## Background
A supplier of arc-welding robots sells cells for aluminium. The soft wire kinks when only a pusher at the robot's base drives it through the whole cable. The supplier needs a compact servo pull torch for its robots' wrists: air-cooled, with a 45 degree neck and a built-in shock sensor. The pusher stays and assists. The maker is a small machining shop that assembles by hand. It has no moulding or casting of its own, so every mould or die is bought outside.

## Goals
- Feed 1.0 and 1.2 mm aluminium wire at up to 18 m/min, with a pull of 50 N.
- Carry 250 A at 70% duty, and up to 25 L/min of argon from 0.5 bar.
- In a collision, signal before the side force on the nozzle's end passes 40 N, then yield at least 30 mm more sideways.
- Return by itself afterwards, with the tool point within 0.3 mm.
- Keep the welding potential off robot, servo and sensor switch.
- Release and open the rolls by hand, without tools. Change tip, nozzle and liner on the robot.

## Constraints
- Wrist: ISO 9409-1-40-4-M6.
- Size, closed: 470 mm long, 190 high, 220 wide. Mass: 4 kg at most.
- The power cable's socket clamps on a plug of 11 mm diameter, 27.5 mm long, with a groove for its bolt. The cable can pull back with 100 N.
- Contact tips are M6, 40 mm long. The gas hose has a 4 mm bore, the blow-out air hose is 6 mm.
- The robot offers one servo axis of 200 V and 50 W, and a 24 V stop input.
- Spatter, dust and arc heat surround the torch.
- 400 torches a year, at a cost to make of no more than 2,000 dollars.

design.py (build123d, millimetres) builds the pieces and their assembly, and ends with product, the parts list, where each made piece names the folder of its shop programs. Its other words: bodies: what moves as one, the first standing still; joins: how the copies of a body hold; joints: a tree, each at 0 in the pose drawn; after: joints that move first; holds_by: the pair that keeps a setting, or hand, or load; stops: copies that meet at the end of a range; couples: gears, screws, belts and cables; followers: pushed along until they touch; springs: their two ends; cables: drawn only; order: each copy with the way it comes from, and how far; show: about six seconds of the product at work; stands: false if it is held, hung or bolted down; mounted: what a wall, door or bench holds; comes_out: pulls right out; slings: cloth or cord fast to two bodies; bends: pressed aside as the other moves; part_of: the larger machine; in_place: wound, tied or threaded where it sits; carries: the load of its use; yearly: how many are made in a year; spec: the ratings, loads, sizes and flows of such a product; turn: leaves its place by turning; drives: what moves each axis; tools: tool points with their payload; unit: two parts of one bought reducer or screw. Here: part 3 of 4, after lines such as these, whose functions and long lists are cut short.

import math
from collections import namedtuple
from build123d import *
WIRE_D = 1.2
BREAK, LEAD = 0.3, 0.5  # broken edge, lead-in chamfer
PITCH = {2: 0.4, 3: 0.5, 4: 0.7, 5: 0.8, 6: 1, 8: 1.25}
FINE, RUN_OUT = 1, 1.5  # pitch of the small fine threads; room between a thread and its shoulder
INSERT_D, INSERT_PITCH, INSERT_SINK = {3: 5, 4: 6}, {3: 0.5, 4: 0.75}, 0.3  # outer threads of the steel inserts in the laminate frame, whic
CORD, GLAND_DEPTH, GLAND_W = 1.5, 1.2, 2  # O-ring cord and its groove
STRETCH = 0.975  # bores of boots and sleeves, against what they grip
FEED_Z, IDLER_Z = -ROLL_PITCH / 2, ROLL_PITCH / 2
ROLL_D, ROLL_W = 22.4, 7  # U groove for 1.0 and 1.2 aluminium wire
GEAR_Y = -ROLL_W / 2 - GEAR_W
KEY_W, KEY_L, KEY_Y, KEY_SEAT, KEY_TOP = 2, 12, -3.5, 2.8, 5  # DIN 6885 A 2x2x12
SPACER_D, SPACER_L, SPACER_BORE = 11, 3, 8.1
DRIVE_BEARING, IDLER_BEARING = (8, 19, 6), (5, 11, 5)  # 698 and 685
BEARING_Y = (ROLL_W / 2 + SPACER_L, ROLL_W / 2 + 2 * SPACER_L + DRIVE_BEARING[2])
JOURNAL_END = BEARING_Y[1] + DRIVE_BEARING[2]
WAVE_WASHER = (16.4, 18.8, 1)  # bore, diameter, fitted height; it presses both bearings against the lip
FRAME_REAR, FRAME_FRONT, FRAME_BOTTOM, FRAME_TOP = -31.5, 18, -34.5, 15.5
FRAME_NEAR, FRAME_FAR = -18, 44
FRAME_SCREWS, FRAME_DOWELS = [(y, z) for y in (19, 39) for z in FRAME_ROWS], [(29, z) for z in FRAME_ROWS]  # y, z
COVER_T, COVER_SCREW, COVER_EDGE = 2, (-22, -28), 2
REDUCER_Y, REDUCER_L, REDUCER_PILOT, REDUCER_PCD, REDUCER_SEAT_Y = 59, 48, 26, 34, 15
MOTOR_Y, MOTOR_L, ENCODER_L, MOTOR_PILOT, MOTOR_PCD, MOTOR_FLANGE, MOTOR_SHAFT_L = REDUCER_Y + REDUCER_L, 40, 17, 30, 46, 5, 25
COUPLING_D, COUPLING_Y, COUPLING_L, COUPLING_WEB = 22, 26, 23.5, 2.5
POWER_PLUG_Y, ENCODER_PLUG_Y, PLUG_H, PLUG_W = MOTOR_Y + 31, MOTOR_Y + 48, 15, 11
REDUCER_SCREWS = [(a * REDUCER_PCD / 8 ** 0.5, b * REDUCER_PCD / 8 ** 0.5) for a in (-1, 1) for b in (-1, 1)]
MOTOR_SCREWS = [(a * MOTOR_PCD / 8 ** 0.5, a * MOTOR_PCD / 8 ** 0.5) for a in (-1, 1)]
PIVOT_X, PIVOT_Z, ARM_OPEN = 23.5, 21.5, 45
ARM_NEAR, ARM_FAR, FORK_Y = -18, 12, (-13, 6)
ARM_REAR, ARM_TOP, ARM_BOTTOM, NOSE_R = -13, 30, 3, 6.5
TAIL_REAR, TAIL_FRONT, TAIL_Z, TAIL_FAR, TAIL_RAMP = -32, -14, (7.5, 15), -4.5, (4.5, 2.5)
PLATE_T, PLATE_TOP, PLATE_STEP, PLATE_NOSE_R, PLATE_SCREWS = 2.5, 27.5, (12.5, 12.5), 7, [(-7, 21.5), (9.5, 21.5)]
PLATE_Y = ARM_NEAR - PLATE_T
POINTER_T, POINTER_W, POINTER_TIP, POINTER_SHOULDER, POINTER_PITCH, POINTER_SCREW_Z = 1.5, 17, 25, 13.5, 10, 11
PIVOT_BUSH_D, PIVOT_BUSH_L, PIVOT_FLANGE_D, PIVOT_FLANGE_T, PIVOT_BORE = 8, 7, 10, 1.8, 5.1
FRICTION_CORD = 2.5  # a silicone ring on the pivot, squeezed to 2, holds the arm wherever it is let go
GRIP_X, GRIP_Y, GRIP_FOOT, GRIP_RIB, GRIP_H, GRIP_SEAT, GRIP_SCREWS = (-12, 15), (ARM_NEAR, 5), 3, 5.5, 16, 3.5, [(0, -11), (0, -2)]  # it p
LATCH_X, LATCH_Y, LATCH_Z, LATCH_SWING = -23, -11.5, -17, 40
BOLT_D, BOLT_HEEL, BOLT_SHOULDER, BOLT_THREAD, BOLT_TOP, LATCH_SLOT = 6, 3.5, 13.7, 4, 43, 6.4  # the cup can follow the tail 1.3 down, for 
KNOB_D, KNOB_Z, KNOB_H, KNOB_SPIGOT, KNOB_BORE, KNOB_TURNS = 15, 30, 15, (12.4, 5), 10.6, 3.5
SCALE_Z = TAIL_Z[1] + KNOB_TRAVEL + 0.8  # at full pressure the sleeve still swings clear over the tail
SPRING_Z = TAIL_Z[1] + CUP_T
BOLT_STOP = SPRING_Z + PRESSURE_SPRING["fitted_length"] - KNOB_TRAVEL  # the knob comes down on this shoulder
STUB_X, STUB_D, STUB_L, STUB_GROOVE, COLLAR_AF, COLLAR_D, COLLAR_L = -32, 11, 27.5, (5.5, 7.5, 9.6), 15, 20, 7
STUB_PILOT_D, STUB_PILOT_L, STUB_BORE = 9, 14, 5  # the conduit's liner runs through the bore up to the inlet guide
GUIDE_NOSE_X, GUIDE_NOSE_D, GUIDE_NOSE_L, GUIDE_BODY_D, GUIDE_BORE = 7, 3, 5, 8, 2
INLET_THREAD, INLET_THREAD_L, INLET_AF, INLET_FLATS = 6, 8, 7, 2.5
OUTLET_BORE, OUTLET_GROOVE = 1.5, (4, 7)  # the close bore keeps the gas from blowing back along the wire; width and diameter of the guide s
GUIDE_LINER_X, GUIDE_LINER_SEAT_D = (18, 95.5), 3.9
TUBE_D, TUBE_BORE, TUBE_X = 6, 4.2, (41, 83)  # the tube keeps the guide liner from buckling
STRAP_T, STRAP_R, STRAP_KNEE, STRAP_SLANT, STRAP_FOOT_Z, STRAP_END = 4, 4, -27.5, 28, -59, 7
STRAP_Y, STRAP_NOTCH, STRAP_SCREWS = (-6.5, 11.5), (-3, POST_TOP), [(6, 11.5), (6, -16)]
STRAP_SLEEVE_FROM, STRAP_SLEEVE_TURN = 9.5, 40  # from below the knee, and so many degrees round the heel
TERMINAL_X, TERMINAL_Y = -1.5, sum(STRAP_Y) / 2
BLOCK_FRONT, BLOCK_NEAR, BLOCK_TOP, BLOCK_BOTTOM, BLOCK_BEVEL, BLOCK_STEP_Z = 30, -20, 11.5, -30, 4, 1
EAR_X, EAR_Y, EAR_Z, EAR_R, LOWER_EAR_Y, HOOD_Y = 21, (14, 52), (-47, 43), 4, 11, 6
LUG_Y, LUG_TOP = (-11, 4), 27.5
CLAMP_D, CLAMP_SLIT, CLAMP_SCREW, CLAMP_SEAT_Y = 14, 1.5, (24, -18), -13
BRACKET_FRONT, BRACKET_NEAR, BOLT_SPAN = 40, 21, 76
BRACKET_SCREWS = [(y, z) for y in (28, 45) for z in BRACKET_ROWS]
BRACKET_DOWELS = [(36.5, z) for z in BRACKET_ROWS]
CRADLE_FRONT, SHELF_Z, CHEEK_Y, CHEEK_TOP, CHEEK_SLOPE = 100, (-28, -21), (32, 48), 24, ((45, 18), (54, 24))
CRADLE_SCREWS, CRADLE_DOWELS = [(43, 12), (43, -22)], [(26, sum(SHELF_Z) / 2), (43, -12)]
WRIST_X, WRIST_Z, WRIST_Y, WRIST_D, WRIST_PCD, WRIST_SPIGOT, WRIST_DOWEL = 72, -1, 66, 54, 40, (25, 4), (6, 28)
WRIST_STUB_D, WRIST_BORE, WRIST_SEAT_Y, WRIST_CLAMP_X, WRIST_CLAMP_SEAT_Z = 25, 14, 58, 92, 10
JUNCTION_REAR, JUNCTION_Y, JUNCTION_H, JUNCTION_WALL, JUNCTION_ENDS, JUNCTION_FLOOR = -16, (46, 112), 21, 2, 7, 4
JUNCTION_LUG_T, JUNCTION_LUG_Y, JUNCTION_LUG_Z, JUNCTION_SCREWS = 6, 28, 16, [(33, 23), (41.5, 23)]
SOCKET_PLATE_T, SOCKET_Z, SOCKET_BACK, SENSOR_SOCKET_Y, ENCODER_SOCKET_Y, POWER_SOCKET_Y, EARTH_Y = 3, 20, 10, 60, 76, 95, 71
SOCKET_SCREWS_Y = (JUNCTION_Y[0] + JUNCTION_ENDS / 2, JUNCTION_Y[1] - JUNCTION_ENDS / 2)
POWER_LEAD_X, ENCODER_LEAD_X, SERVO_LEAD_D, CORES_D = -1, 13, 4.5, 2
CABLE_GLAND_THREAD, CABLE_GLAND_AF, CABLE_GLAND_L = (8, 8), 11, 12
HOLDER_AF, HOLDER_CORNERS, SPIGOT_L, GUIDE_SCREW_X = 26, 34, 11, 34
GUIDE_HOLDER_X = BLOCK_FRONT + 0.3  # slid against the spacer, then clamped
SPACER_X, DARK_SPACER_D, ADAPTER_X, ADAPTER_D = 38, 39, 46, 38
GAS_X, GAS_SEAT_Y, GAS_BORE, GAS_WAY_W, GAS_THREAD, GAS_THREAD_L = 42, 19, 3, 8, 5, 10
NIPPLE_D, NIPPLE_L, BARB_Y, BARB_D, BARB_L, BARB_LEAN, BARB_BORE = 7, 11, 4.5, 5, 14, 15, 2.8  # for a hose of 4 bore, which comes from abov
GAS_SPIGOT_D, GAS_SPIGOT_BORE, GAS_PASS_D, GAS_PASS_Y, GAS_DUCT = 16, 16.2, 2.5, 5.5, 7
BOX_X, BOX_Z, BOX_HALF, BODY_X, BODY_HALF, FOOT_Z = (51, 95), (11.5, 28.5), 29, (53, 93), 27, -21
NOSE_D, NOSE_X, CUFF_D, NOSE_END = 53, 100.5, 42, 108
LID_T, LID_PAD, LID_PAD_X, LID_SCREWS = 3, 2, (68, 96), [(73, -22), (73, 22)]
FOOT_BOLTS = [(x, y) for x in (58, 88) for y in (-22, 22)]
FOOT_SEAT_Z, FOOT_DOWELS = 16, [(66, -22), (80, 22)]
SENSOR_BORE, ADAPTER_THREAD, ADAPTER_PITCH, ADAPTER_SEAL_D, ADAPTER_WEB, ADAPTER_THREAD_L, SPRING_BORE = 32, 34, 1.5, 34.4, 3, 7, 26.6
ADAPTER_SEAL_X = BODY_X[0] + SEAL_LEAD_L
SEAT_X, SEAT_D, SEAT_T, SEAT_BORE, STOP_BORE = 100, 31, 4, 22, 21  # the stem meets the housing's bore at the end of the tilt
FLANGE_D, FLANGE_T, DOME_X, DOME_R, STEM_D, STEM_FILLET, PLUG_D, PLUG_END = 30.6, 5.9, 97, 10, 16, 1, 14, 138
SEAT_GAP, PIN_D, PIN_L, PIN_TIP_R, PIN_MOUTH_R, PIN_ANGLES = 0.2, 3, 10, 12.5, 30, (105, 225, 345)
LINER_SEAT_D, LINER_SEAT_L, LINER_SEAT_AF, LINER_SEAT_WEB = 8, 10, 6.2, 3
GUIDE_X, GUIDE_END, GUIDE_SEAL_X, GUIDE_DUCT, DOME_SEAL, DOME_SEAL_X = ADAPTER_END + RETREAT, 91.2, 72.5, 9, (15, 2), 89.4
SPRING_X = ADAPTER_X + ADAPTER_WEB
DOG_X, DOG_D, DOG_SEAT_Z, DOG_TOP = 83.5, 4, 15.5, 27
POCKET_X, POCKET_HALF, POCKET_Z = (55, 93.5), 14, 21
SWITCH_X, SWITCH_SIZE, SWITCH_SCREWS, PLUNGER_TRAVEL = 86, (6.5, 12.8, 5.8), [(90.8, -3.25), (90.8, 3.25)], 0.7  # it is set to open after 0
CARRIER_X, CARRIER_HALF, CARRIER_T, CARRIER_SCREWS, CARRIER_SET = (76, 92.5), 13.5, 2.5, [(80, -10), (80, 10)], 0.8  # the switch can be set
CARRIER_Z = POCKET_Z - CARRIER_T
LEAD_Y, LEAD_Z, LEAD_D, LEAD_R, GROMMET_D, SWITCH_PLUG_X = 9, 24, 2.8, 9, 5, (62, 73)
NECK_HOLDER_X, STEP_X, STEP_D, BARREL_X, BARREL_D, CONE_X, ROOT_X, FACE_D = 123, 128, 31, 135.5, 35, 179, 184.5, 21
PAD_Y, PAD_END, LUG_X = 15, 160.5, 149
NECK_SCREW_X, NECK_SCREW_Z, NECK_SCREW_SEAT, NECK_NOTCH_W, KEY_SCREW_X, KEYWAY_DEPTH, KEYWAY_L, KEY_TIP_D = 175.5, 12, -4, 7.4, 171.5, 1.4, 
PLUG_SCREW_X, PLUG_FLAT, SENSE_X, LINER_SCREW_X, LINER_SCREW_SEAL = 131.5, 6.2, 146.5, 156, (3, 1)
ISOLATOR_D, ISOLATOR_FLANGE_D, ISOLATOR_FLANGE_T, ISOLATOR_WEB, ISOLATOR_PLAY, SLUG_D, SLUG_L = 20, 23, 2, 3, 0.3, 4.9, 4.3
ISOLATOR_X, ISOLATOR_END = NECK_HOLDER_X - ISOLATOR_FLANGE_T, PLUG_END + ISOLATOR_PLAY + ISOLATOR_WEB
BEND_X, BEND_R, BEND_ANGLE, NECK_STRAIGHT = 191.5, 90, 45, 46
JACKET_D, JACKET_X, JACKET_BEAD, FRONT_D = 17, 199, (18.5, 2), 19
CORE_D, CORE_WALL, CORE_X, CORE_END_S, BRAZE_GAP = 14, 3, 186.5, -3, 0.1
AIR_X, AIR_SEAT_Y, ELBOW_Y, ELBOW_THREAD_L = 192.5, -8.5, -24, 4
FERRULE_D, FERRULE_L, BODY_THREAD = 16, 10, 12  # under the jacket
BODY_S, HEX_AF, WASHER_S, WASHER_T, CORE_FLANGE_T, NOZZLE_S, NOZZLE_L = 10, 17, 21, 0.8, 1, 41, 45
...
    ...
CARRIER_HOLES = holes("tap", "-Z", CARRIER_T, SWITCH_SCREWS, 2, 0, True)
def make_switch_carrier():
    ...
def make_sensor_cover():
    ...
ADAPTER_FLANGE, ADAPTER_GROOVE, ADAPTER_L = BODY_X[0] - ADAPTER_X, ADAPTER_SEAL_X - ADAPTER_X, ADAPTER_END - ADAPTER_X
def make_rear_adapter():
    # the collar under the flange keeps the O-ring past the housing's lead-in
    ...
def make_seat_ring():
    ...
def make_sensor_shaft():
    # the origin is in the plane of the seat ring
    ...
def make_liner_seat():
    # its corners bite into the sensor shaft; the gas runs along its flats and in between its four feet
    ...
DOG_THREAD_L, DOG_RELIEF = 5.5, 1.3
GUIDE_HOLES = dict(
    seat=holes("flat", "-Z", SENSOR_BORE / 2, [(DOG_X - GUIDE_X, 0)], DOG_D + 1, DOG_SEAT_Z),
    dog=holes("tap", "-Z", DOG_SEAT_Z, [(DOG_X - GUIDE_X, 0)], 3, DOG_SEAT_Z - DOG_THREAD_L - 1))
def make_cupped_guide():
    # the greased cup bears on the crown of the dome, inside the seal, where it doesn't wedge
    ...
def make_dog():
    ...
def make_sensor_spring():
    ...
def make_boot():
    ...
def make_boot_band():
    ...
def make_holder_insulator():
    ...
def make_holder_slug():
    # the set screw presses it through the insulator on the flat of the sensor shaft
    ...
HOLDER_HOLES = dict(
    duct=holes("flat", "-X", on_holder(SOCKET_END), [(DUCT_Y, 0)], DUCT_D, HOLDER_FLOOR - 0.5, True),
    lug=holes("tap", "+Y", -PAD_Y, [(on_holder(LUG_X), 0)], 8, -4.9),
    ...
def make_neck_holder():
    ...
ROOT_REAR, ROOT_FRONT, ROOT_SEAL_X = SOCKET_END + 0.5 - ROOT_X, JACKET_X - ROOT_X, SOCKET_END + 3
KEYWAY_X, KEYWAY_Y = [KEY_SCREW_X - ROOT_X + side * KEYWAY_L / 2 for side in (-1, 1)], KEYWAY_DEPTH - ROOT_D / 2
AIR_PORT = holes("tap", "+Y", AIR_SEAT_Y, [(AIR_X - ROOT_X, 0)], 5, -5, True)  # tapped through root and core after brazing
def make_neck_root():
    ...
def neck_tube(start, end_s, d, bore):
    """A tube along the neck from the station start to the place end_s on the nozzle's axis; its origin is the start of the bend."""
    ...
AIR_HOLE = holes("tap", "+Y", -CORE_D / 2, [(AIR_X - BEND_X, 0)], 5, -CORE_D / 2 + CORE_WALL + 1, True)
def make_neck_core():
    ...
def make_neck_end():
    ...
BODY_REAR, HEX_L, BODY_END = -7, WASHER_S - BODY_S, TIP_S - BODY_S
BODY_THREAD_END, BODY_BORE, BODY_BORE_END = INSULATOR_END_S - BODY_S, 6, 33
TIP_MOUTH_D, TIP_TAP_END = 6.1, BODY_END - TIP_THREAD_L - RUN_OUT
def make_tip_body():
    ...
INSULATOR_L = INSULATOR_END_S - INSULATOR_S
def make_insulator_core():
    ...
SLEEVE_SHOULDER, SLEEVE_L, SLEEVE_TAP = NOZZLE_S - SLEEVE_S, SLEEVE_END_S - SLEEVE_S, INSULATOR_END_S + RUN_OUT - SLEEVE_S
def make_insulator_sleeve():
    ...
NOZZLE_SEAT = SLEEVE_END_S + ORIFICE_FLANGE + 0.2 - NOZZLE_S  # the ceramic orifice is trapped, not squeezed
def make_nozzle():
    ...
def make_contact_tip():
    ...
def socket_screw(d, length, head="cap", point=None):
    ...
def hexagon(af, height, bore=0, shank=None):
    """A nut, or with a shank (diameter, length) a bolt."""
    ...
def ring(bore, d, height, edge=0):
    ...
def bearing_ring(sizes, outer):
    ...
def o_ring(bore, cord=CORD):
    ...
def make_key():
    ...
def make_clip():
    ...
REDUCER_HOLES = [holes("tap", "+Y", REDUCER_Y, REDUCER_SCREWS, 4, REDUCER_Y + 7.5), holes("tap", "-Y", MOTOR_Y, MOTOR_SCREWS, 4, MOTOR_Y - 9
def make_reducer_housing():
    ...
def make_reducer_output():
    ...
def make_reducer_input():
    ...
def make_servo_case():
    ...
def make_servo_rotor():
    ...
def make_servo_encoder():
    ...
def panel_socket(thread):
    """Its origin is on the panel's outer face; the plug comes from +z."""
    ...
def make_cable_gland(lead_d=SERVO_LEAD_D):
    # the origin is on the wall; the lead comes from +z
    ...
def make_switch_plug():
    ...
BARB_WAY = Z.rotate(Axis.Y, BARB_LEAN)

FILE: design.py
def make_gas_nipple():
    # a banjo; the origin is on its seat on the spacer, and a key reaches its hollow screw along the way through bracket and cradle
    neck = BARB_D - 1
    with BuildPart() as part:
        revolve(half_section("Y", (-GAS_THREAD_L, 0), (-GAS_THREAD_L, GAS_THREAD, 0.4), (0, GAS_THREAD), (0, NIPPLE_D), (NIPPLE_L, NIPPLE_D, LEAD), (NIPPLE_L, 0)), Axis.Y)
        barb = Plane((0, BARB_Y, 0), z_dir=BARB_WAY)
        revolve(barb * half_section("Z", (0, 0), (0, neck), (BARB_L - 4, neck), (BARB_L - 4, BARB_D), (BARB_L - 3.5, BARB_D), (BARB_L, neck - 0.4), (BARB_L, 0)), Axis(barb.origin, BARB_WAY))
        with BuildSketch(barb):
            Circle(BARB_BORE / 2)
        extrude(amount=OUT, mode=Mode.SUBTRACT)
        drill(holes("drill", "+Y", -GAS_THREAD_L, [(0, 0)], GAS_BORE, BARB_Y + 2))
        with BuildSketch(Plane.XZ.offset(-NIPPLE_L)):
            RegularPolygon(1.5, 6, major_radius=False)
        extrude(amount=2.5, mode=Mode.SUBTRACT)
    return part.part


def make_switch_body():
    depth, width, height = SWITCH_SIZE
    with BuildPart() as part:
        extrude(rectangle("Z", 0, (SWITCH_X, SWITCH_X + depth), (-width / 2, width / 2)), height, Z)
        extrude(rectangle("X", SWITCH_X, (-0.65, 0.65), (1.4, 4.4)), 2.5, X, mode=Mode.SUBTRACT)
        with Locations(*SWITCH_SCREWS):
            Hole(2.1 / 2)
    return part.part


def make_switch_plunger():
    with BuildPart() as part:
        extrude(rectangle("X", DOG_X + DOG_D / 2, (-0.6, 0.6), (1.45, 4.35)), 3, X)
    return part.part


def make_grommet():
    wall = POCKET_X[0] - BOX_X[0]
    with BuildPart() as part:
        revolve(half_section("X", (-1, LEAD_D), (-1, GROMMET_D + 1), (0, GROMMET_D + 1), (0, GROMMET_D), (wall, GROMMET_D), (wall, GROMMET_D + 0.8), (wall + 1, GROMMET_D - 0.6), (wall + 1, LEAD_D)), Axis.X)
    return part.part


def make_air_elbow():
    # the origin is on its seat on the neck root; the hose comes from the rear
    reach = ELBOW_Y - AIR_SEAT_Y
    with BuildPart() as part:
        revolve(half_section("Y", (ELBOW_THREAD_L, 0), (ELBOW_THREAD_L, 5, 0.4), (0, 5), (0, 8), (-4, 8), (-4, 9), (reach, 9), (reach, 0)), Axis.Y)
        with Locations((0, reach, 0)):
            Sphere(5.25, rotation=(0, 90, 0))
        body = half_section("X", (0, 0), (0, 10.5), (-4.5, 10.5), (-4.5, 11.5, BREAK), (-16.5, 11.5, BREAK), (-16.5, 8), (-17.5, 8), (-17.5, 10.5), (-19, 10.5, BREAK), (-19, 6), (-6, 6), (-6, 0))
        revolve(Pos(0, reach, 0) * body, Axis((0, reach, 0), X))
    return part.part


def make_neck_jacket():
    with BuildPart() as part:
        add(neck_tube(BEND_X - 1, 0, JACKET_D, STRETCH * CORE_D))
        split(bisect_by=Plane.YZ.offset(JACKET_X - BEND_X))
        with Locations(Plane(BAND_AT - X * BEND_X, z_dir=NOZZLE_WAY)):
            Cylinder(JACKET_BEAD[0] / 2, JACKET_BEAD[1], align=(Align.CENTER, Align.CENTER, Align.MAX))
            Cylinder(STRETCH * FERRULE_D / 2, 2 * FERRULE_L, mode=Mode.SUBTRACT)
    return part.part


def make_liner_spiral():
    # the liner is cut to length at its PTFE end, so that the spiral meets the contact tip
    return neck_tube(SPIRAL_X, TIP_S - TIP_THREAD_L, LINER_D, LINER_BORE)


EARTH_LUG_T, EARTH_LUG_L, EARTH_BARREL_D = 0.8, 12, 3.4


def make_earth_lug():
    with BuildPart() as part:
        with BuildSketch():
            Circle(4)
            Rectangle(EARTH_LUG_L, EARTH_BARREL_D - 1, align=(Align.MIN, Align.CENTER))
            Circle(4.3 / 2, mode=Mode.SUBTRACT)
        extrude(amount=EARTH_LUG_T)
        with BuildSketch(Plane((EARTH_LUG_L, 0, EARTH_BARREL_D / 2 + 0.1), z_dir=X)):
            Circle(EARTH_BARREL_D / 2)
            Circle(1, mode=Mode.SUBTRACT)
        extrude(amount=-5)
    return part.part


def make_orifice():
    with BuildPart() as part:
        revolve(half_section("X", (0, STEM_OD + 0.2), (0, 14.8), (ORIFICE_FLANGE, 14.8), (ORIFICE_FLANGE, NOZZLE_BORE - 0.2), (9, NOZZLE_BORE - 0.2, LEAD), (9, STEM_OD + 0.2)), Axis.X)
        with BuildSketch(Plane.YZ):
            with PolarLocations(4.7, 6):
                Circle(1.2)
        extrude(amount=9, mode=Mode.SUBTRACT)
    return part.part

def make_strap_sleeve():
    slant, radius, wall = Vector(math.sin(math.radians(STRAP_SLANT)), 0, -math.cos(math.radians(STRAP_SLANT))), STRAP_R + STRAP_T / 2, 0.6
    knee, corner = [Vector(x, TERMINAL_Y, z) for x, z in STRAP_PATH[1:3]]
    heel = corner - slant * radius * math.tan(math.radians(45 - STRAP_SLANT / 2))
    with BuildPart() as part:
        with BuildSketch(Plane(heel, x_dir=Y, z_dir=slant), mode=Mode.PRIVATE) as section:
            RectangleRounded(STRAP_Y[1] - STRAP_Y[0] + 2 * wall, STRAP_T + 2 * wall, wall)
            Rectangle(STRAP_Y[1] - STRAP_Y[0], STRAP_T, mode=Mode.SUBTRACT)
        extrude(section.sketch, (heel - knee).length - STRAP_SLEEVE_FROM, -slant)
        revolve(section.sketch, Axis(heel + slant.cross(Y) * radius, -Y), STRAP_SLEEVE_TURN)
    return part.part


def crimp_barrel(start, way):
    """The barrel of a cable lug, added to the part being built."""
    with Locations(Plane(start, z_dir=way)):
        Cylinder(LUG_BARREL_D / 2, LUG_BARREL_L, align=(Align.CENTER, Align.CENTER, Align.MIN))
    with Locations(Plane(start + way * 2, z_dir=way)):
        Cylinder(CABLE_D / 2, LUG_BARREL_L, align=(Align.CENTER, Align.CENTER, Align.MIN), mode=Mode.SUBTRACT)


def make_rear_lug():
    heel, toe, side = STRAP_END + 0.5, TERMINAL_X - LUG_W / 2, (TERMINAL_Y - LUG_W / 2, TERMINAL_Y + LUG_W / 2)
    with BuildPart() as part:
        extrude(outline("Z", TERMINAL_Z, (toe, side[0], LUG_W / 2 - 0.1), (heel, side[0]), (heel, side[1]), (toe, side[1], LUG_W / 2 - 0.1)), LUG_T, -Z)
        with BuildSketch(Plane((heel, TERMINAL_Y, TERMINAL_Z - LUG_T / 2), x_dir=Y, z_dir=X)):
            Rectangle(LUG_W, LUG_T)
        with BuildSketch(Plane(REAR_BARREL, x_dir=Y, z_dir=REAR_WAY)):
            Rectangle(10, 8)
        loft()
        crimp_barrel(REAR_BARREL, REAR_WAY)
        drill(holes("drill", "-Z", TERMINAL_Z, [(TERMINAL_X, TERMINAL_Y)], 8.4, TERMINAL_Z - LUG_T, True))
    return part.part


def make_front_lug():
    eye, across = Vector(LUG_X, -PAD_Y - LUG_T / 2, 0), FRONT_WAY.cross(Y)
    with BuildPart() as part:
        with BuildSketch(Plane(eye, x_dir=FRONT_WAY, z_dir=Y)):
            Circle(LUG_W / 2)
            Rectangle(13, LUG_W, align=(Align.MIN, Align.CENTER))
            Circle(8.4 / 2, mode=Mode.SUBTRACT)
        extrude(amount=LUG_T / 2, both=True)
        with BuildSketch(Plane(eye + FRONT_WAY * 13, x_dir=across, z_dir=FRONT_WAY)):
            Rectangle(LUG_W, LUG_T)
        with BuildSketch(Plane(FRONT_BARREL, x_dir=across, z_dir=FRONT_WAY)):
            RectangleRounded(15.5, 13.6, 6.5)
        loft()
        crimp_barrel(FRONT_BARREL, FRONT_WAY)
    return part.part


def make_front_lug_sleeve():
    d, length = FRONT_SLEEVE
    with BuildPart() as part:
        revolve(half_section("Z", (0, STRETCH * LUG_BARREL_D), (0, d, LEAD), (length, d, LEAD), (length, d - 3), (length - 3, d - 3), (length - 3, STRETCH * LUG_BARREL_D)), Axis.Z)
    return part.part


CABLE_POINTS = [REAR_BARREL + REAR_WAY * REAR_SLEEVE[1], *[Vector(row[:3]) for row in CABLE_RUN], FRONT_BARREL + FRONT_WAY * FRONT_SLEEVE[1]]
CABLE_WAYS = [REAR_WAY, *[(b - a).normalized() for a, b in zip(CABLE_POINTS, CABLE_POINTS[2:])], -FRONT_WAY]


def make_cable_sleeve():
    # both ends are tucked under the sleeves of the lugs
    sizes = [LUG_BARREL_D, *[row[3] for row in CABLE_RUN], FRONT_SLEEVE[0] - 3]
    with BuildPart() as part:
        for mode, diameters in ((Mode.ADD, sizes), (Mode.SUBTRACT, [d - 2 for d in sizes])):
            loft([Plane(at, x_dir=way.cross(Y), z_dir=way) * Face(Wire.make_circle(d / 2)) for at, way, d in zip(CABLE_POINTS, CABLE_WAYS, diameters)], mode=mode)
        for at, way, d in ((CABLE_POINTS[0], -REAR_WAY, sizes[0]), (CABLE_POINTS[-1], -FRONT_WAY, sizes[-1])):
            with BuildSketch(Plane(at, x_dir=way.cross(Y), z_dir=way)):
                Circle(d / 2)
                Circle(d / 2 - 1, mode=Mode.SUBTRACT)
            extrude(amount=2.5)
    return part.part


WIRE_X, WIRE_FEED, WIRE_END_S = STUB_X + STUB_REAR, 60, TIP_S + TIP_L
WIRE_L = 85


def make_wire():
    # the wire is straight between the rolls and in the contact tip; between them it follows the neck
    with BuildPart() as part:
        with BuildSketch(Plane.YZ):
            Circle(WIRE_D / 2)
        extrude(amount=WIRE_L)
    return part.part


# ---------------------------------------------------------------- assembly

def spot(x, y=0, z=0):
    """A point of the torch in the product's frame."""
    return [x, y, z + WIRE_HEIGHT]


def place(x=0, y=0, z=0, up=None, x_dir=None):
    """Where a piece stands; up is the way its own z points."""
    return Location(spot(x, y, z)) if up is None else Location(Plane(spot(x, y, z), x_dir=x_dir, z_dir=up))


def on_nozzle(s):
    """Where a piece stands whose own x runs along the nozzle."""
    return place(*(BAND_AT + NOZZLE_WAY * s)) * Rot(0, BEND_ANGLE, 0)


FEED_PHASE, IDLER_PHASE = 6, 4  # the teeth stand in mesh
FEED_KEY_WAY, IDLER_KEY_WAY = Z.rotate(Axis.Y, FEED_PHASE), Z.rotate(Axis.Y, IDLER_PHASE)
LUG_SEAT_Y = -PAD_Y - LUG_T
SOCKET_X, EARTH_X = JUNCTION_REAR - SOCKET_PLATE_T, JUNCTION_FLOOR_X - 0.5
SOCKET_END_X, EARTH_MOUTH = JUNCTION_REAR + SOCKET_BACK, (EARTH_X - 0.1 - EARTH_BARREL_D / 2, EARTH_Y + EARTH_LUG_L - 3, SOCKET_Z)

if __name__ == "__main__":
    screws = {size: socket_screw(*size) for size in [(2, 5), (2, 8), (3, 6), (3, 8), (3, 10), (3, 16), (4, 5), (4, 12), (4, 14), (4, 16), (4, 20), (4, 50), (5, 12), (5, 20), (5, 30), (5, 45),
                                                     (6, 8), (6, 16), (6, 25), (8, 12)]}
    inserts = {d: ring(d, outer, 2 * d) for d, outer in INSERT_D.items()}
    feed_roll, roll_gear, shaft_spacer, key, pivot_bush, cable_gland = make_feed_roll(), make_roll_gear(), make_shaft_spacer(), make_key(), make_pivot_bush(), make_cable_gland()
    drive_inner, drive_outer, idler_inner, idler_outer = [bearing_ring(sizes, outer) for sizes in (DRIVE_BEARING, IDLER_BEARING) for outer in (False, True)]
    short_dowel, long_dowel, locating_pin = ring(0, 3, 8, BREAK), ring(0, 4, 12, 0.4), ring(0, PIN_D, PIN_L, BREAK)
    bracket_washer, large_socket, large_nut = ring(5.3, 10, 1), panel_socket(12), hexagon(14, 3, 12)
    wire, sensor_lock_washer = make_wire(), ring(5.1, 8.8, 1.6, 0.2)
    on_motor, on_feed, on_idler = place(z=FEED_Z), place(z=FEED_Z) * Rot(0, FEED_PHASE, 0), place(z=IDLER_Z) * Rot(0, IDLER_PHASE, 0)
    assembly = Compound(children=[
        place() * make_feed_frame(),  # Feed frame-1
        *[place(FRAME_FRONT - INSERT_SINK, y, z, -X) * inserts[4] for y, z in FRAME_SCREWS],  # Frame insert
        *[place(STUB_X + STRAP_T + INSERT_SINK, y, z, X) * inserts[3] for y, z in STRAP_SCREWS],  # Strap insert
        place() * make_cover(),  # Cover-1
        place(COVER_SCREW[0], FRAME_NEAR - COVER_T, COVER_SCREW[1], -Y) * ring(4.3, 9, 0.8),  # Cover washer-1
        place(COVER_SCREW[0], FRAME_NEAR - COVER_T - 0.8, COVER_SCREW[1], -Y) * screws[4, 12],  # Cover screw-1
        place(STUB_X) * make_inlet_stub(),  # Inlet stub-1
        place(INLET_GUIDE_X) * make_inlet_guide(),  # Inlet guide-1
        place(GUIDE_NOSE_X) * make_outlet_guide(),  # Outlet guide-1
        place(GUIDE_LINER_X[0], up=X) * ring(LINER_BORE, LINER_D, GUIDE_LINER_X[1] - GUIDE_LINER_X[0]),  # Guide liner-1
        place(TUBE_X[0]) * make_guide_tube(),  # Guide tube-1
        place() * make_terminal_strap(),  # Terminal strap-1
        place() * make_strap_sleeve(),  # Strap sleeve-1
        *[place(STUB_X, y, z, -X) * screws[3, 10] for y, z in STRAP_SCREWS],  # Strap screw
        *[place(0, y, FEED_Z, Y) * drive_outer for y in BEARING_Y],  # Drive bearing outer
        *[place(0, y, FEED_Z, Y) * drive_inner for y in BEARING_Y],  # Drive bearing inner
        place(0, JOURNAL_END, FEED_Z, Y) * ring(*WAVE_WASHER),  # Wave washer-1
        on_feed * make_drive_shaft(),  # Drive shaft-1
        *[place(0, y - SPACER_L, FEED_Z, Y) * shaft_spacer for y in BEARING_Y],  # Shaft spacer
        *[shaft * Pos(0, KEY_Y, 0) * key for shaft in (on_feed, on_idler)],  # Key
        *[place(0, -ROLL_W / 2, z, Y, way) * feed_roll for z, way in ((FEED_Z, FEED_KEY_WAY), (IDLER_Z, IDLER_KEY_WAY))],  # Feed roll
        *[place(0, GEAR_Y, z, Y, way) * roll_gear for z, way in ((FEED_Z, FEED_KEY_WAY), (IDLER_Z, IDLER_KEY_WAY))],  # Roll gear
        place(0, GEAR_Y, FEED_Z, -Y) * ring(4.3, 12, 1),  # Roll washer-1
        place(0, GEAR_Y - 1, FEED_Z, -Y) * socket_screw(4, 10, "button"),  # Roll screw-1
        place(0, COUPLING_Y, FEED_Z, Y, FEED_KEY_WAY) * make_coupling(),  # Coupling-1
        on_motor * make_motor_plate(),  # Motor plate-1
        on_motor * make_reducer_housing(),  # Reducer housing-1
        on_feed * make_reducer_output(),  # Reducer output-1
        on_motor * make_reducer_input(),  # Reducer input-1
        *[place(x, REDUCER_SEAT_Y, FEED_Z + z, -Y) * screws[4, 50] for x, z in REDUCER_SCREWS],  # Reducer screw
        on_motor * make_servo_case(),  # Servo case-1
        on_motor * make_servo_rotor(),  # Servo rotor-1
        on_motor * make_servo_encoder(),  # Servo encoder-1
        *[place(x, MOTOR_Y + MOTOR_FLANGE, FEED_Z + z, Y) * screws[4, 12] for x, z in MOTOR_SCREWS],  # Servo screw
        place() * make_pressure_arm(),  # Pressure arm-1
        place() * make_arm_plate(),  # Arm plate-1
        *[place(x, PLATE_Y, z, -Y) * screws[3, 6] for x, z in PLATE_SCREWS],  # Plate screw
        place(LATCH_X, PLATE_Y, POINTER_SCREW_Z, -Y, X) * make_pointer(),  # Pointer-1
        *[place(x, PLATE_Y - POINTER_T, z, -Y) * screws[3, 6] for x, z in POINTER_SCREWS],  # Pointer screw
        place() * make_arm_grip(),  # Arm grip-1
        *[place(x, y, ARM_TOP + GRIP_SEAT) * screws[3, 8] for x, y in GRIP_SCREWS],  # Grip screw
        *[place(0, y, IDLER_Z, Y) * idler_outer for y in (ARM_NEAR, FORK_Y[1])],  # Idler bearing outer
        *[place(0, y, IDLER_Z, Y) * idler_inner for y in (ARM_NEAR, FORK_Y[1])],  # Idler bearing inner
        on_idler * make_idler_shaft(),  # Idler shaft-1
        place(0, CLIP_Y, IDLER_Z, Y, Z) * make_clip(),  # Idler clip-1
        *[place(PIVOT_X, y - side * PIVOT_FLANGE_T, PIVOT_Z, Y * side) * pivot_bush for y, side in ((ARM_NEAR, 1), (ARM_FAR, -1))],  # Pivot bush
        place(PIVOT_X, (FORK_Y[0] + LUG_Y[0]) / 2, PIVOT_Z, Y) * o_ring(PIVOT_BUSH_D, FRICTION_CORD),  # Friction ring-1
        place(PIVOT_X, ARM_NEAR - PIVOT_FLANGE_T, PIVOT_Z, -Y) * screws[5, 30],  # Pivot screw-1
        place(LATCH_X, LATCH_Y, LATCH_Z) * make_swing_bolt(),  # Swing bolt-1
        place(LATCH_X, FRAME_NEAR, LATCH_Z, -Y) * screws[3, 16],  # Latch screw-1
        place(LATCH_X, LATCH_Y, TAIL_Z[1]) * make_thrust_cup(),  # Thrust cup-1
        place(LATCH_X, LATCH_Y, SPRING_Z) * make_pressure_spring(),  # Pressure spring-1
        place(LATCH_X, LATCH_Y, KNOB_Z) * make_pressure_knob(),  # Pressure knob-1
        place(LATCH_X, LATCH_Y, KNOB_Z) * make_knob_cap(),  # Knob cap-1
        place(LATCH_X, LATCH_Y, SCALE_Z) * make_scale_sleeve(),  # Scale sleeve-1
        place() * make_clamp_block(),  # Clamp block-1
        *[place(FRAME_FRONT - 4, y, z, X) * short_dowel for y, z in FRAME_DOWELS],  # Frame dowel
        *[place(BLOCK_FRONT - 4.5, y, z, X) * screws[4, 16] for y, z in FRAME_SCREWS],  # Frame screw
        place(CLAMP_SCREW[0], CLAMP_SEAT_Y, CLAMP_SCREW[1], -Y) * screws[4, 20],  # Clamp screw-1
        place(GUIDE_HOLDER_X) * make_guide_holder(),  # Guide holder-1
        place(GUIDE_SCREW_X, 0, OUTLET_GROOVE[1] / 2 + 10) * screws[3, 10],  # Guide screw-1
        place() * make_bracket(),  # Bracket-1
        *[place(EAR_X, y, z, -X) * bracket_washer for y, z in BRACKET_SCREWS],  # Bracket washer
        *[place(EAR_X - 1, y, z, -X) * screws[5, 20] for y, z in BRACKET_SCREWS],  # Bracket screw
        *[place(BLOCK_FRONT - 6, y, z, X) * long_dowel for y, z in BRACKET_DOWELS],  # Bracket dowel
        place() * make_cradle(),  # Cradle-1
        *[place(BRACKET_FRONT - 6, y, z, X) * long_dowel for y, z in CRADLE_DOWELS],  # Cradle dowel
        *[place(BLOCK_FRONT + 5.5, y, z, -X) * screws[5, 12] for y, z in CRADLE_SCREWS],  # Cradle screw
        place(WRIST_X, 0, WRIST_Z) * make_wrist_adapter(),  # Wrist adapter-1
        *[place(WRIST_X + x, WRIST_SEAT_Y, WRIST_Z + z, -Y) * screws[6, 16] for x, z in WRIST_SCREWS],  # Wrist screw
        place(WRIST_X - WRIST_PCD / 2, CHEEK_Y[1] - WRIST_DOWEL_OUT, WRIST_Z, Y) * ring(0, *WRIST_DOWEL, LEAD),  # Wrist dowel-1
        place(*WRIST_CLAMP, WRIST_CLAMP_SEAT_Z) * screws[6, 25],  # Wrist clamp screw-1
        place() * make_junction_box(),  # Junction box-1
        *[place(EAR_X - JUNCTION_LUG_T, y, z, -X) * screws[4, 14] for y, z in JUNCTION_SCREWS],  # Box screw
        *[place(x, JUNCTION_Y[1], SOCKET_Z, Y, Z) * cable_gland for x in (POWER_LEAD_X, ENCODER_LEAD_X)],  # Servo gland
        place(EAR_X, SENSOR_SOCKET_Y, SOCKET_Z, X, Z) * make_cable_gland(LEAD_D),  # Sensor gland-1
        place(SOCKET_X, 0, SOCKET_Z, X, Y) * make_socket_plate(),  # Socket plate-1
        *[place(SOCKET_X, y, SOCKET_Z, -X) * screws[3, 8] for y in SOCKET_SCREWS_Y],  # Socket plate screw
        place(SOCKET_X, SENSOR_SOCKET_Y, SOCKET_Z, -X, Z) * panel_socket(8),  # Sensor socket-1
        place(SOCKET_X, ENCODER_SOCKET_Y, SOCKET_Z, -X, Z) * large_socket,  # Encoder socket-1
        place(SOCKET_X, POWER_SOCKET_Y, SOCKET_Z, -X, Z) * large_socket,  # Power socket-1
        place(JUNCTION_REAR, SENSOR_SOCKET_Y, SOCKET_Z, X, Z) * hexagon(10, 3, 8),  # Small socket nut-1
        *[place(JUNCTION_REAR, y, SOCKET_Z, X, Z) * large_nut for y in (ENCODER_SOCKET_Y, POWER_SOCKET_Y)],  # Large socket nut
        place(EARTH_X - EARTH_LUG_T, EARTH_Y, SOCKET_Z, -X) * screws[4, 5],  # Earth screw-1
        place(EARTH_X, EARTH_Y, SOCKET_Z, X) * ring(4.3, 8, 0.5),  # Earth washer-1
        place(EARTH_X, EARTH_Y, SOCKET_Z, -X, Y) * make_earth_lug(),  # Earth lug-1
        place(SPACER_X) * make_insulating_spacer(),  # Insulating spacer-1
        place(SPACER_X + GLAND_W / 2, up=X) * o_ring(LINER_D),  # Tube seal-1
        place(ADAPTER_X + 0.9, up=X) * o_ring(GAS_SPIGOT_D),  # Spacer seal-1
        place(GAS_X, GAS_SEAT_Y) * make_gas_nipple(),  # Gas nipple-1
        *[place(x, y, FOOT_Z - 6) * long_dowel for x, y in FOOT_DOWELS],  # Sensor dowel
        *[place(x, y, FOOT_SEAT_Z) * sensor_lock_washer for x, y in FOOT_BOLTS],  # Sensor lock washer
        *[place(x, y, FOOT_SEAT_Z + 1.6) * screws[5, 45] for x, y in FOOT_BOLTS],  # Sensor bolt
        place() * make_sensor_housing(),  # Sensor housing-1
        place(z=BOX_Z[1]) * make_sensor_cover(),  # Sensor cover-1
        *[place(x, y, BOX_Z[1] + LID_T - 0.05) * socket_screw(3, 8, "sunk") for x, y in LID_SCREWS],  # Sensor cover screw
        place(ADAPTER_X) * make_rear_adapter(),  # Rear adapter-1
        place(ADAPTER_SEAL_X + GLAND_W / 2, up=X) * o_ring(32),  # Adapter seal-1
        place(SEAT_X) * make_seat_ring(),  # Seat ring-1
        *[place(*(X * DOME_X + way * PIN_TIP_R), way, X) * locating_pin for way in PIN_WAYS],  # Locating pin
        place(SEAT_X) * make_sensor_shaft(),  # Sensor shaft-1
        place(SEAT_X) * make_liner_seat(),  # Liner seat-1
        place(GUIDE_X) * make_cupped_guide(),  # Cupped guide-1
        place(GUIDE_SEAL_X + GLAND_W / 2, up=X) * o_ring(29),  # Guide seal-1
        place(DOME_SEAL_X + 1, up=X) * o_ring(*DOME_SEAL),  # Dome seal-1
        place(SPRING_X, up=X) * make_sensor_spring(),  # Sensor spring-1
        place(DOG_X, 0, DOG_SEAT_Z) * make_dog(),  # Dog-1
        place(z=CARRIER_Z) * make_switch_carrier(),  # Switch carrier-1
        *[place(x, y, POCKET_Z) * screws[2, 5] for x, y in CARRIER_SCREWS],  # Carrier screw
        place(z=POCKET_Z) * make_switch_body(),  # Switch body-1
        place(z=POCKET_Z) * make_switch_plunger(),  # Switch plunger-1
        *[place(x, y, POCKET_Z + SWITCH_SIZE[2]) * screws[2, 8] for x, y in SWITCH_SCREWS],  # Switch screw
        place() * make_switch_plug(),  # Switch plug-1
        place(BOX_X[0], LEAD_Y, LEAD_Z) * make_grommet(),  # Grommet-1
        place(POCKET_X[0] + 1, LEAD_Y, LEAD_Z, X) * ring(LEAD_D, GROMMET_D + 0.6, 2.5),  # Cable tie-1
        place(NOSE_X) * make_boot(),  # Boot-1
        place(NOSE_X) * make_boot_band(),  # Boot band-1
        place(NECK_HOLDER_X) * make_neck_holder(),  # Neck holder-1
        place(ISOLATOR_X) * make_holder_insulator(),  # Holder insulator-1
        place(PLUG_SCREW_X, PLUG_FLAT, 0, Y) * make_holder_slug(),  # Holder slug-1
        place(PLUG_SCREW_X, PLUG_FLAT + SLUG_L + 5, 0, Y) * socket_screw(6, 5, "set"),  # Holder set screw-1
        *[place(NECK_SCREW_X, NECK_SCREW_SEAT, side * NECK_SCREW_Z, -Y) * screws[4, 14] for side in (-1, 1)],  # Neck screw
        place(KEY_SCREW_X, KEYWAY_Y - KEY_TIP_D / 2 - 10, 0, -Y) * socket_screw(3, 10, "set", (3 - KEY_TIP_D) / 2),  # Key screw-1
        place(SENSE_X, PAD_Y, 0, Y) * ring(6.4, 12, 1.6),  # Sense washer-1
        place(SENSE_X, PAD_Y + 1.6, 0, Y) * screws[6, 8],  # Sense screw-1
        place(LINER_SCREW_X, LINER_D / 2 + 16, 0, Y) * socket_screw(3, 16, "set"),  # Liner screw-1
        place(LINER_SCREW_X, PAD_Y - 0.4 * LINER_SCREW_SEAL[1], 0, Y) * o_ring(*LINER_SCREW_SEAL),  # Liner seal-1
        place(LINER_SCREW_X, PAD_Y, 0, Y) * hexagon(5.5, 2.4, 3),  # Liner nut-1
        place(ROOT_X) * make_neck_root(),  # Neck root-1
        place(ROOT_SEAL_X + GLAND_W / 2, up=X) * o_ring(13),  # Neck seal-1
        place(AIR_X, AIR_SEAT_Y) * make_air_elbow(),  # Air elbow-1
        place(BEND_X) * make_neck_core(),  # Neck core-1
        place(BEND_X) * make_neck_jacket(),  # Neck jacket-1
        place(SEAT_X + LINER_SEAT_WEB, up=X) * ring(LINER_BORE, LINER_D, SPIRAL_X - SEAT_X - LINER_SEAT_WEB),  # Liner-1
        place(BEND_X) * make_liner_spiral(),  # Liner spiral-1
        on_nozzle(0) * make_neck_end(),  # Neck end-1
        on_nozzle(BODY_S) * make_tip_body(),  # Tip body-1
        on_nozzle(WASHER_S) * Rot(0, 90, 0) * ring(10.5, 18, WASHER_T),  # Insulator washer-1
        on_nozzle(INSULATOR_S) * make_insulator_core(),  # Insulator core-1
        on_nozzle(SLEEVE_S) * make_insulator_sleeve(),  # Insulator sleeve-1
        on_nozzle(SLEEVE_END_S) * make_orifice(),  # Orifice-1
        on_nozzle(TIP_S) * make_contact_tip(),  # Contact tip-1
        on_nozzle(NOZZLE_S) * make_nozzle(),  # Nozzle-1
        place() * make_rear_lug(),  # Rear lug-1
        place(*REAR_BARREL, REAR_WAY) * ring(STRETCH * LUG_BARREL_D, *REAR_SLEEVE),  # Rear lug sleeve-1
        place(TERMINAL_X, TERMINAL_Y, TERMINAL_Z - LUG_T, -Z, X) * hexagon(13, 5.3, shank=(8, 18)),  # Terminal bolt-1
        place(TERMINAL_X, TERMINAL_Y, TERMINAL_Z + STRAP_T) * ring(8.1, 14.8, 2, BREAK),  # Spring washer-1
        place(TERMINAL_X, TERMINAL_Y, TERMINAL_Z + STRAP_T + 2) * hexagon(13, 6.8, 8),  # Terminal nut-1
        place() * make_front_lug(),  # Front lug-1
        place(*FRONT_BARREL, FRONT_WAY) * make_front_lug_sleeve(),  # Front lug sleeve-1
        place(LUG_X, LUG_SEAT_Y, 0, -Y) * ring(8.1, 14.8, 2, BREAK),  # Spring washer-2
        place(LUG_X, LUG_SEAT_Y - 2, 0, -Y) * screws[8, 12],  # Lug screw-1
        place() * make_cable_sleeve(),  # Cable sleeve-1
        place(WIRE_X) * wire,  # Wire-1
        on_nozzle(WIRE_END_S - WIRE_L) * wire,  # Wire-2
    ])

def copies(name, count):
    return [f"{name}-{k + 1}" for k in range(count)]


def one(*names):
    return [f"{name}-1" for name in names]


def thread(male, d, start, end, axis="X", pitch=None):
    """A thread on a piece's own axis."""
    return {"male": male, "d": d, "pitch": pitch or PITCH[d], "from": [start * v for v in WAYS["+" + axis]], "to": [end * v for v in WAYS["+" + axis]]}


def tapped(*hole_sets):
    return [{"male": False, "d": h.d, "pitch": h.pitch, "from": list(p), "to": list(Vector(p) + Vector(h.way) * h.depth)} for h in hole_sets if h.kind == "tap" for p in h.points]


def made(name, material, finish, *threads, **more):
    return {name: {"folder": name.lower().replace(" ", "_"), "material": material, "finish": finish, **({"threads": list(threads)} if threads else {}), **more}}


def bought(name, what, finish=None, material=None, grams=None, **more):
    given = {"finish": finish, "material": material, "grams": grams}
    return {name: {"bought": what, **{k: v for k, v in given.items() if v}, **more}}


def put(names, way, travel):
    return {"put": names if isinstance(names, list) else [names if names[0] == "@" or names[-1].isdigit() else names + "-1"], "from": list(way), "travel": travel}


def group(name, first, *steps):
    return {"group": name, "steps": [{"put": first}, *steps]}


ALUMINIUM, BRASS, LAMINATE, ACETAL, STAINLESS = "aluminium 6061-T6", "brass C360", "phenolic laminate", "acetal (POM)", "stainless steel 303"
BLACK, NICKEL, GREEN = "blackened steel", "nickel", "#4f6f60 plastic"
SERVO, REDUCER = "AC servo motor 200 V 50 W, 40 mm frame, 3000 rpm, 0.16 N m, with 17 bit encoder", "planetary reducer 10:1, 40 mm frame"
SWITCH = "sub-miniature snap switch 30 V 0.5 A with side leads, held closed"
LINER = "PTFE wire liner 2 x 4 with brass neck spiral"
UP_NOZZLE = list(NOZZLE_WAY)
SERVO_TORQUE, SERVO_PEAK, SERVO_RPM, EFFICIENCY = 0.16, 0.48, 3000, 0.9
POWER_RUN, ENCODER_RUN = [[((x, y, SOCKET_Z), -Y) for y in (plug_y - PLUG_W / 2, JUNCTION_Y[1] + 4)] for x, plug_y in ((POWER_LEAD_X, POWER_PLUG_Y), (ENCODER_LEAD_X, ENCODER_PLUG_Y))]


def lead(body, *points):
    return [[body, spot(*at), list(way)] for at, way in points]


product = {
    "name": "Compact servo pull torch",
    "yearly": 400,
    "part_of": "arc welding robot",
    "stands": False,
    "mounted": ["Wrist adapter-1", *copies("Wrist screw", 4)],
    "pieces": {
        **made("Feed frame", LAMINATE, GREEN, *tapped(*FRAME_HOLES.values())),
        **made("Cover", "PC", "#7d8886 clear"),
        **made("Inlet stub", BRASS, NICKEL, thread(False, INLET_THREAD, STUB_TAP, STUB_PILOT_L)),
        **made("Inlet guide", ACETAL, "black plastic", thread(True, INLET_THREAD, -INLET_THREAD_L, -RUN_OUT)),
        **made("Outlet guide", ACETAL, "black plastic"),
        **made("Guide tube", "brass C260", "brass"),
        **made("Terminal strap", "copper", "copper"),
        **made("Drive shaft", "alloy steel 42CrMo4", "steel", *tapped(ROLL_SCREW_HOLE)),
        **made("Idler shaft", "alloy steel 42CrMo4", "steel"),
        **made("Shaft spacer", STAINLESS, "stainless steel"),
        **made("Feed roll", "case-hardening steel 16MnCr5", "steel"),
        **made("Roll gear", "case-hardening steel 16MnCr5", "steel"),
        **made("Coupling", LAMINATE, GREEN),
        **made("Motor plate", LAMINATE, GREEN),
        **made("Pressure arm", ALUMINIUM, "aluminium", *tapped(*ARM_HOLES.values())),
        **made("Arm plate", LAMINATE, "#62857b plastic"),
        **made("Pointer", LAMINATE, "#62857b plastic"),
        **made("Arm grip", LAMINATE, "black plastic"),
        **made("Pivot bush", LAMINATE, "black plastic"),
        **made("Swing bolt", "alloy steel 42CrMo4", BLACK, thread(True, BOLT_THREAD, BOLT_STOP + RUN_OUT - LATCH_Z, BOLT_TOP - LATCH_Z, "Z")),
        **made("Thrust cup", BRASS, "brass"),
        **made("Pressure spring", "spring steel", "steel"),
        **made("Pressure knob", BRASS, NICKEL, thread(False, BOLT_THREAD, KNOB_SEAT, KNOB_H, "Z")),
        **made("Knob cap", LAMINATE, "black plastic"),
        **made("Scale sleeve", ACETAL, "white plastic"),
        **made("Clamp block", ALUMINIUM, "aluminium", *tapped(*BLOCK_HOLES.values())),
        **made("Bracket", ALUMINIUM, "aluminium", *tapped(*BRACKET_HOLES.values())),
        **made("Cradle", ALUMINIUM, "aluminium", *tapped(*CRADLE_HOLES.values())),
        **made("Wrist adapter", ALUMINIUM, "aluminium"),
        **made("Junction box", ALUMINIUM, "aluminium", *tapped(*JUNCTION_HOLES.values())),
        **made("Socket plate", "aluminium 5052-H32", "aluminium"),
        **made("Guide holder", ALUMINIUM, "aluminium", *tapped(GUIDE_SCREW_HOLE)),
        **made("Insulating spacer", LAMINATE, "black plastic", *tapped(*SPACER_HOLES.values())),
        **made("Holder insulator", LAMINATE, "black plastic"),
        **made("Holder slug", LAMINATE, "black plastic"),
        **made("Sensor housing", ALUMINIUM, "aluminium", *tapped(*HOUSING_HOLES.values())),
        **made("Sensor cover", ALUMINIUM, "aluminium"),
        **made("Rear adapter", ALUMINIUM, "aluminium", thread(True, ADAPTER_THREAD, ADAPTER_GROOVE + GLAND_W, ADAPTER_L, pitch=ADAPTER_PITCH)),
        **made("Seat ring", "bearing steel 100Cr6", "steel"),
        **made("Sensor shaft", "alloy steel 42CrMo4", "steel"),
        **made("Liner seat", ACETAL, "black plastic"),
        **made("Switch carrier", "aluminium 5052-H32", "aluminium", *tapped(CARRIER_HOLES)),
        **made("Cupped guide", "phosphor bronze", "bronze", *tapped(*GUIDE_HOLES.values())),
        **made("Dog", STAINLESS, "stainless steel", thread(True, 3, -DOG_THREAD_L, -DOG_RELIEF, "Z")),
        **made("Sensor spring", "spring steel", "steel"),
        **made("Boot", "rubber CR", "black rubber"),
        **made("Boot band", ALUMINIUM, "aluminium"),
        **made("Neck holder", BRASS, NICKEL, *tapped(*HOLDER_HOLES.values())),
        **made("Neck root", BRASS, "brass", *tapped(AIR_PORT)),
        **made("Neck core", "copper", "copper", *tapped(AIR_HOLE)),
        **made("Neck end", BRASS, "brass", thread(False, BODY_THREAD, RUN_OUT, BODY_S, pitch=FINE)),
        **made("Tip body", BRASS, "brass", thread(True, BODY_THREAD, BODY_REAR, -RUN_OUT, pitch=FINE), thread(True, INSULATOR_THREAD, HEX_L + RUN_OUT, BODY_THREAD_END, pitch=FINE),
               thread(False, 6, TIP_TAP_END, BODY_END - RUN_OUT)),
        **made("Insulator core", "PPS-GF40", "#2b211b plastic", thread(False, INSULATOR_THREAD, 0, INSULATOR_L, pitch=FINE),
               thread(True, INSULATOR_D, CORE_FLANGE_T + RUN_OUT, INSULATOR_L, pitch=FINE)),
        **made("Insulator sleeve", BRASS, "chrome", thread(True, NOZZLE_THREAD, SLEEVE_SHOULDER + RUN_OUT, SLEEVE_L, pitch=FINE), thread(False, INSULATOR_D, 0, SLEEVE_TAP, pitch=FINE)),
        **made("Contact tip", "copper", "copper", thread(True, 6, -TIP_THREAD_L, -RUN_OUT)),
        **made("Nozzle", "copper", "chrome", thread(False, NOZZLE_THREAD, 0, NOZZLE_SEAT - RUN_OUT, pitch=FINE)),
        **bought("Servo case", SERVO, "black paint", "aluminium", 200),
        **bought("Servo rotor", SERVO, "steel", "steel", 65),
        **bought("Servo encoder", SERVO, "#8c1d18 plastic", "PBT-GF30", 45),
        **bought("Reducer housing", REDUCER, "aluminium", "steel", 240, threads=tapped(*REDUCER_HOLES)),
        **bought("Reducer output", REDUCER, "steel", "steel", 50),
        **bought("Reducer input", REDUCER, "steel", "steel", 60),
        **bought("Drive bearing outer", "BEARING 698"),
        **bought("Drive bearing inner", "BEARING 698"),
        **bought("Idler bearing outer", "BEARING 685"),
        **bought("Idler bearing inner", "BEARING 685"),
        **bought("Key", "parallel key DIN 6885 A 2x2x12", "steel", "steel C45", 0.4),
        **bought("Idler clip", "DIN6799 6"),
        **bought("Roll washer", "washer DIN 9021 M4", "zinc steel", "steel", 0.8),
        **bought("Roll screw", "ISO7380 M4x10", "zinc steel"),
        **bought("Cover washer", "ISO7089 M4"),
        **bought("Bracket washer", "ISO7089 M5", BLACK),
        **bought("Sense washer", "ISO7089 M6"),
        # cap screws are class 12.9; those without a lock washer go in with medium thread-locker
        # those that clamp laminate are drawn to 1 N m only; the screw of the polycarbonate cover goes in dry, at 0.5 N m
        **{name: {"bought": f"ISO4762 M{size}", "finish": BLACK} for name, size in {
            "Cover screw": "4x12", "Strap screw": "3x10", "Servo screw": "4x12", "Plate screw": "3x6", "Pointer screw": "3x6", "Grip screw": "3x8", "Pivot screw": "5x30", "Latch screw": "3x16",
            "Frame screw": "4x16", "Clamp screw": "4x20", "Bracket screw": "5x20", "Cradle screw": "5x12", "Box screw": "4x14", "Socket plate screw": "3x8", "Sensor bolt": "5x45",
            "Switch screw": "2x8", "Carrier screw": "2x5", "Reducer screw": "4x50", "Wrist clamp screw": "6x25"}.items()},
        **{name: {"bought": f"ISO4762 M{size}", "finish": "zinc steel"} for name, size in {"Earth screw": "4x5", "Guide screw": "3x10", "Neck screw": "4x14", "Sense screw": "6x8", "Lug screw": "8x12"}.items()},
        **bought("Wrist screw", "ISO4762 M6x16", BLACK, hosted=True),
        **{name: bought(name, f"threaded insert M{d} x {2 * d}, outside M{INSERT_D[d]} x {INSERT_PITCH[d]}", "stainless steel", STAINLESS, grams,
                        threads=[thread(False, d, 0, 2 * d, "Z"), thread(True, INSERT_D[d], 0, 2 * d, "Z", INSERT_PITCH[d])])[name] for name, d, grams in (("Frame insert", 4, 0.9), ("Strap insert", 3, 0.5))},
        **bought("Sensor cover screw", "ISO10642 M3x8"),
        **bought("Holder set screw", "ISO4026 M6x5", BLACK),
        **bought("Key screw", "cone point set screw ISO 4027 M3x10", BLACK, "steel", 0.4, threads=[thread(True, 3, -10, 0, "Z")]),
        **bought("Liner screw", "ISO4026 M3x16", BLACK),
        **bought("Liner nut", "ISO4032 M3"),
        **bought("Earth washer", "serrated washer DIN 6798 A M4", "zinc steel", "spring steel", 0.1),
        **bought("Earth lug", "crimp ring terminal 1.5 mm2 M4", "tin", "copper", 0.6),
        **bought("Wave washer", "wave spring washer for a 19 mm bearing, free height 1.6, 30 N", "steel", "spring steel", 0.2),
        **bought("Sensor lock washer", "spring washer DIN 7980 M5", "zinc steel", "spring steel", 0.5),
        **bought("Cable tie", "cable tie 2.5", "white plastic", "PA6", 0.1),
        **bought("Terminal bolt", "ISO4017 M8x18", "zinc steel"),
        **bought("Terminal nut", "ISO4032 M8", "brass"),
        **bought("Spring washer", "spring washer DIN 127 M8", "zinc steel", "spring steel", 1.6),
        **bought("Insulator washer", "spring washer DIN 137 A M10", BLACK, "spring steel", 1),
        **bought("Frame dowel", "ISO2338 3x8"),
        **bought("Bracket dowel", "ISO2338 4x12"),
        **bought("Cradle dowel", "ISO2338 4x12"),
        **bought("Sensor dowel", "ISO2338 4x12"),
        **bought("Wrist dowel", "ISO2338 6x28"),
        **bought("Locating pin", "hardened dowel pin ISO 8734 3 m6 x 10", "steel", "bearing steel 100Cr6", 0.6),
        **{name: {"bought": f"ORING {size}"} for name, size in {"Tube seal": "4x1.5", "Spacer seal": "16x1.5", "Adapter seal": "32x1.5", "Guide seal": "29x1.5", "Dome seal": "15x2",
                                                                 "Liner seal": "3x1", "Neck seal": "13x1.5"}.items()},
        **bought("Friction ring", "ORING 8x2.5", material="silicone"),
        **bought("Switch body", SWITCH, "black plastic", "PBT-GF30", 1),
        **bought("Switch plunger", SWITCH, "red plastic", "PBT-GF30", 0.1),
        **bought("Switch plug", "keyed wire-to-wire connector pair, 2 poles, 30 V 1 A, on a self-adhesive base", "white plastic", "PA6", 0.5),
        **{name: bought(name, f"cable gland M8 for a {d} lead", "black plastic", "PA6", 1.5, threads=[thread(True, CABLE_GLAND_THREAD[0], -CABLE_GLAND_THREAD[1], 0, "Z")])[name]
           for name, d in (("Servo gland", SERVO_LEAD_D), ("Sensor gland", LEAD_D))},
        **bought("Grommet", "rubber grommet for a 5 hole", "black rubber", "rubber NBR", 0.1),
        **bought("Sensor socket", "panel connector M8, 3 pins, 30 V 3 A", NICKEL, "brass", 7, threads=[thread(True, 8, -SOCKET_PLATE_T - SOCKET_BACK, 0, "Z", 0.5)]),
        **bought("Encoder socket", "panel connector M12 A-coded, shielded, 30 V 2 A", NICKEL, "brass", 15, threads=[thread(True, 12, -SOCKET_PLATE_T - SOCKET_BACK, 0, "Z", FINE)]),
        **bought("Power socket", "panel connector M12 S-coded, 3 pins and earth, 630 V 12 A", NICKEL, "brass", 15, threads=[thread(True, 12, -SOCKET_PLATE_T - SOCKET_BACK, 0, "Z", FINE)]),
        **bought("Small socket nut", "panel nut M8x0.5", NICKEL, "brass", 1, threads=[thread(False, 8, 0, 3, "Z", 0.5)]),
        **bought("Large socket nut", "panel nut M12x1", NICKEL, "brass", 1.5, threads=[thread(False, 12, 0, 3, "Z", FINE)]),
        **bought("Gas nipple", "self-sealing banjo barb with long hollow screw M5, for a hose of 4 bore", "black paint", "brass", 4, threads=[thread(True, GAS_THREAD, -GAS_THREAD_L, 0, "Y")]),
        **bought("Air elbow", "self-sealing push-in elbow M5 for 6 mm air hose", "white plastic", "PBT-GF30", 5, threads=[thread(True, 5, 0, ELBOW_THREAD_L, "Y")]),
        **bought("Neck jacket", "heat-resistant silicone sleeve 14 x 17", "black plastic", "silicone", 14),
        **bought("Guide liner", "PTFE wire liner 2 x 4", "white plastic", "PTFE", 1.6),
        **bought("Liner", LINER, "white plastic", "PTFE", 1.7),
        **bought("Liner spiral", LINER, "brass", "brass", 11),
        **bought("Orifice", "ceramic gas orifice for a 350 A MIG torch", "white ceramic", "ceramic", 2),
        **bought("Strap sleeve", "heat-shrink sleeve 19", "black rubber", "rubber", 1),
        **bought("Rear lug", "crimp cable lug R38-8, cranked", "tin", "copper", 18),
        **bought("Front lug", "crimp cable lug R38-8, cranked", "tin", "copper", 18),
        **bought("Rear lug sleeve", "heat-shrink sleeve 19, thin wall", "black rubber", "rubber", 1),
        **bought("Front lug sleeve", "heat-shrink sleeve 24, thick wall", "black rubber", "rubber", 3),
        **bought("Cable sleeve", "spatter sleeve of coated glass cloth, 22", "black rubber", "fabric", 7),
        **bought("Wire", "aluminium welding wire 1.2", "aluminium", "aluminium", 0.3),
    },
    "bodies": {
        "frame": ["Cradle-1"],
        "feed shaft": one("Drive shaft", "Key", "Feed roll", "Roll gear", "Roll washer", "Roll screw", "Coupling", "Reducer output") + copies("Shaft spacer", 2) + copies("Drive bearing inner", 2),
        "rotor": one("Servo rotor", "Reducer input"),
        "arm": one("Pressure arm", "Arm plate", "Pointer", "Arm grip") + copies("Plate screw", 2) + copies("Pointer screw", 2) + copies("Grip screw", 2) + copies("Idler bearing outer", 2),
        "idler": ["Idler shaft-1", "Key-2", "Feed roll-2", "Roll gear-2", "Idler clip-1"] + copies("Idler bearing inner", 2),
        "latch": one("Swing bolt"),
        "cup": one("Thrust cup"),
        "knob": one("Pressure knob", "Scale sleeve", "Knob cap"),
        "guide": one("Cupped guide", "Guide seal", "Dome seal", "Dog"),
        "plunger": one("Switch plunger"),
        "torch": one("Sensor shaft", "Liner seat", "Holder insulator", "Holder slug", "Neck holder", "Holder set screw", "Key screw", "Sense washer", "Sense screw", "Liner screw", "Liner seal", "Liner nut",
                     "Neck root", "Neck seal", "Air elbow", "Neck core", "Neck jacket", "Liner", "Liner spiral", "Neck end", "Tip body", "Insulator washer", "Insulator core", "Insulator sleeve", "Orifice",
                     "Contact tip", "Nozzle", "Front lug", "Front lug sleeve", "Lug screw") + copies("Neck screw", 2) + ["Spring washer-2"],
        "wire": ["Wire-1"],
        "wire end": ["Wire-2"],
    },
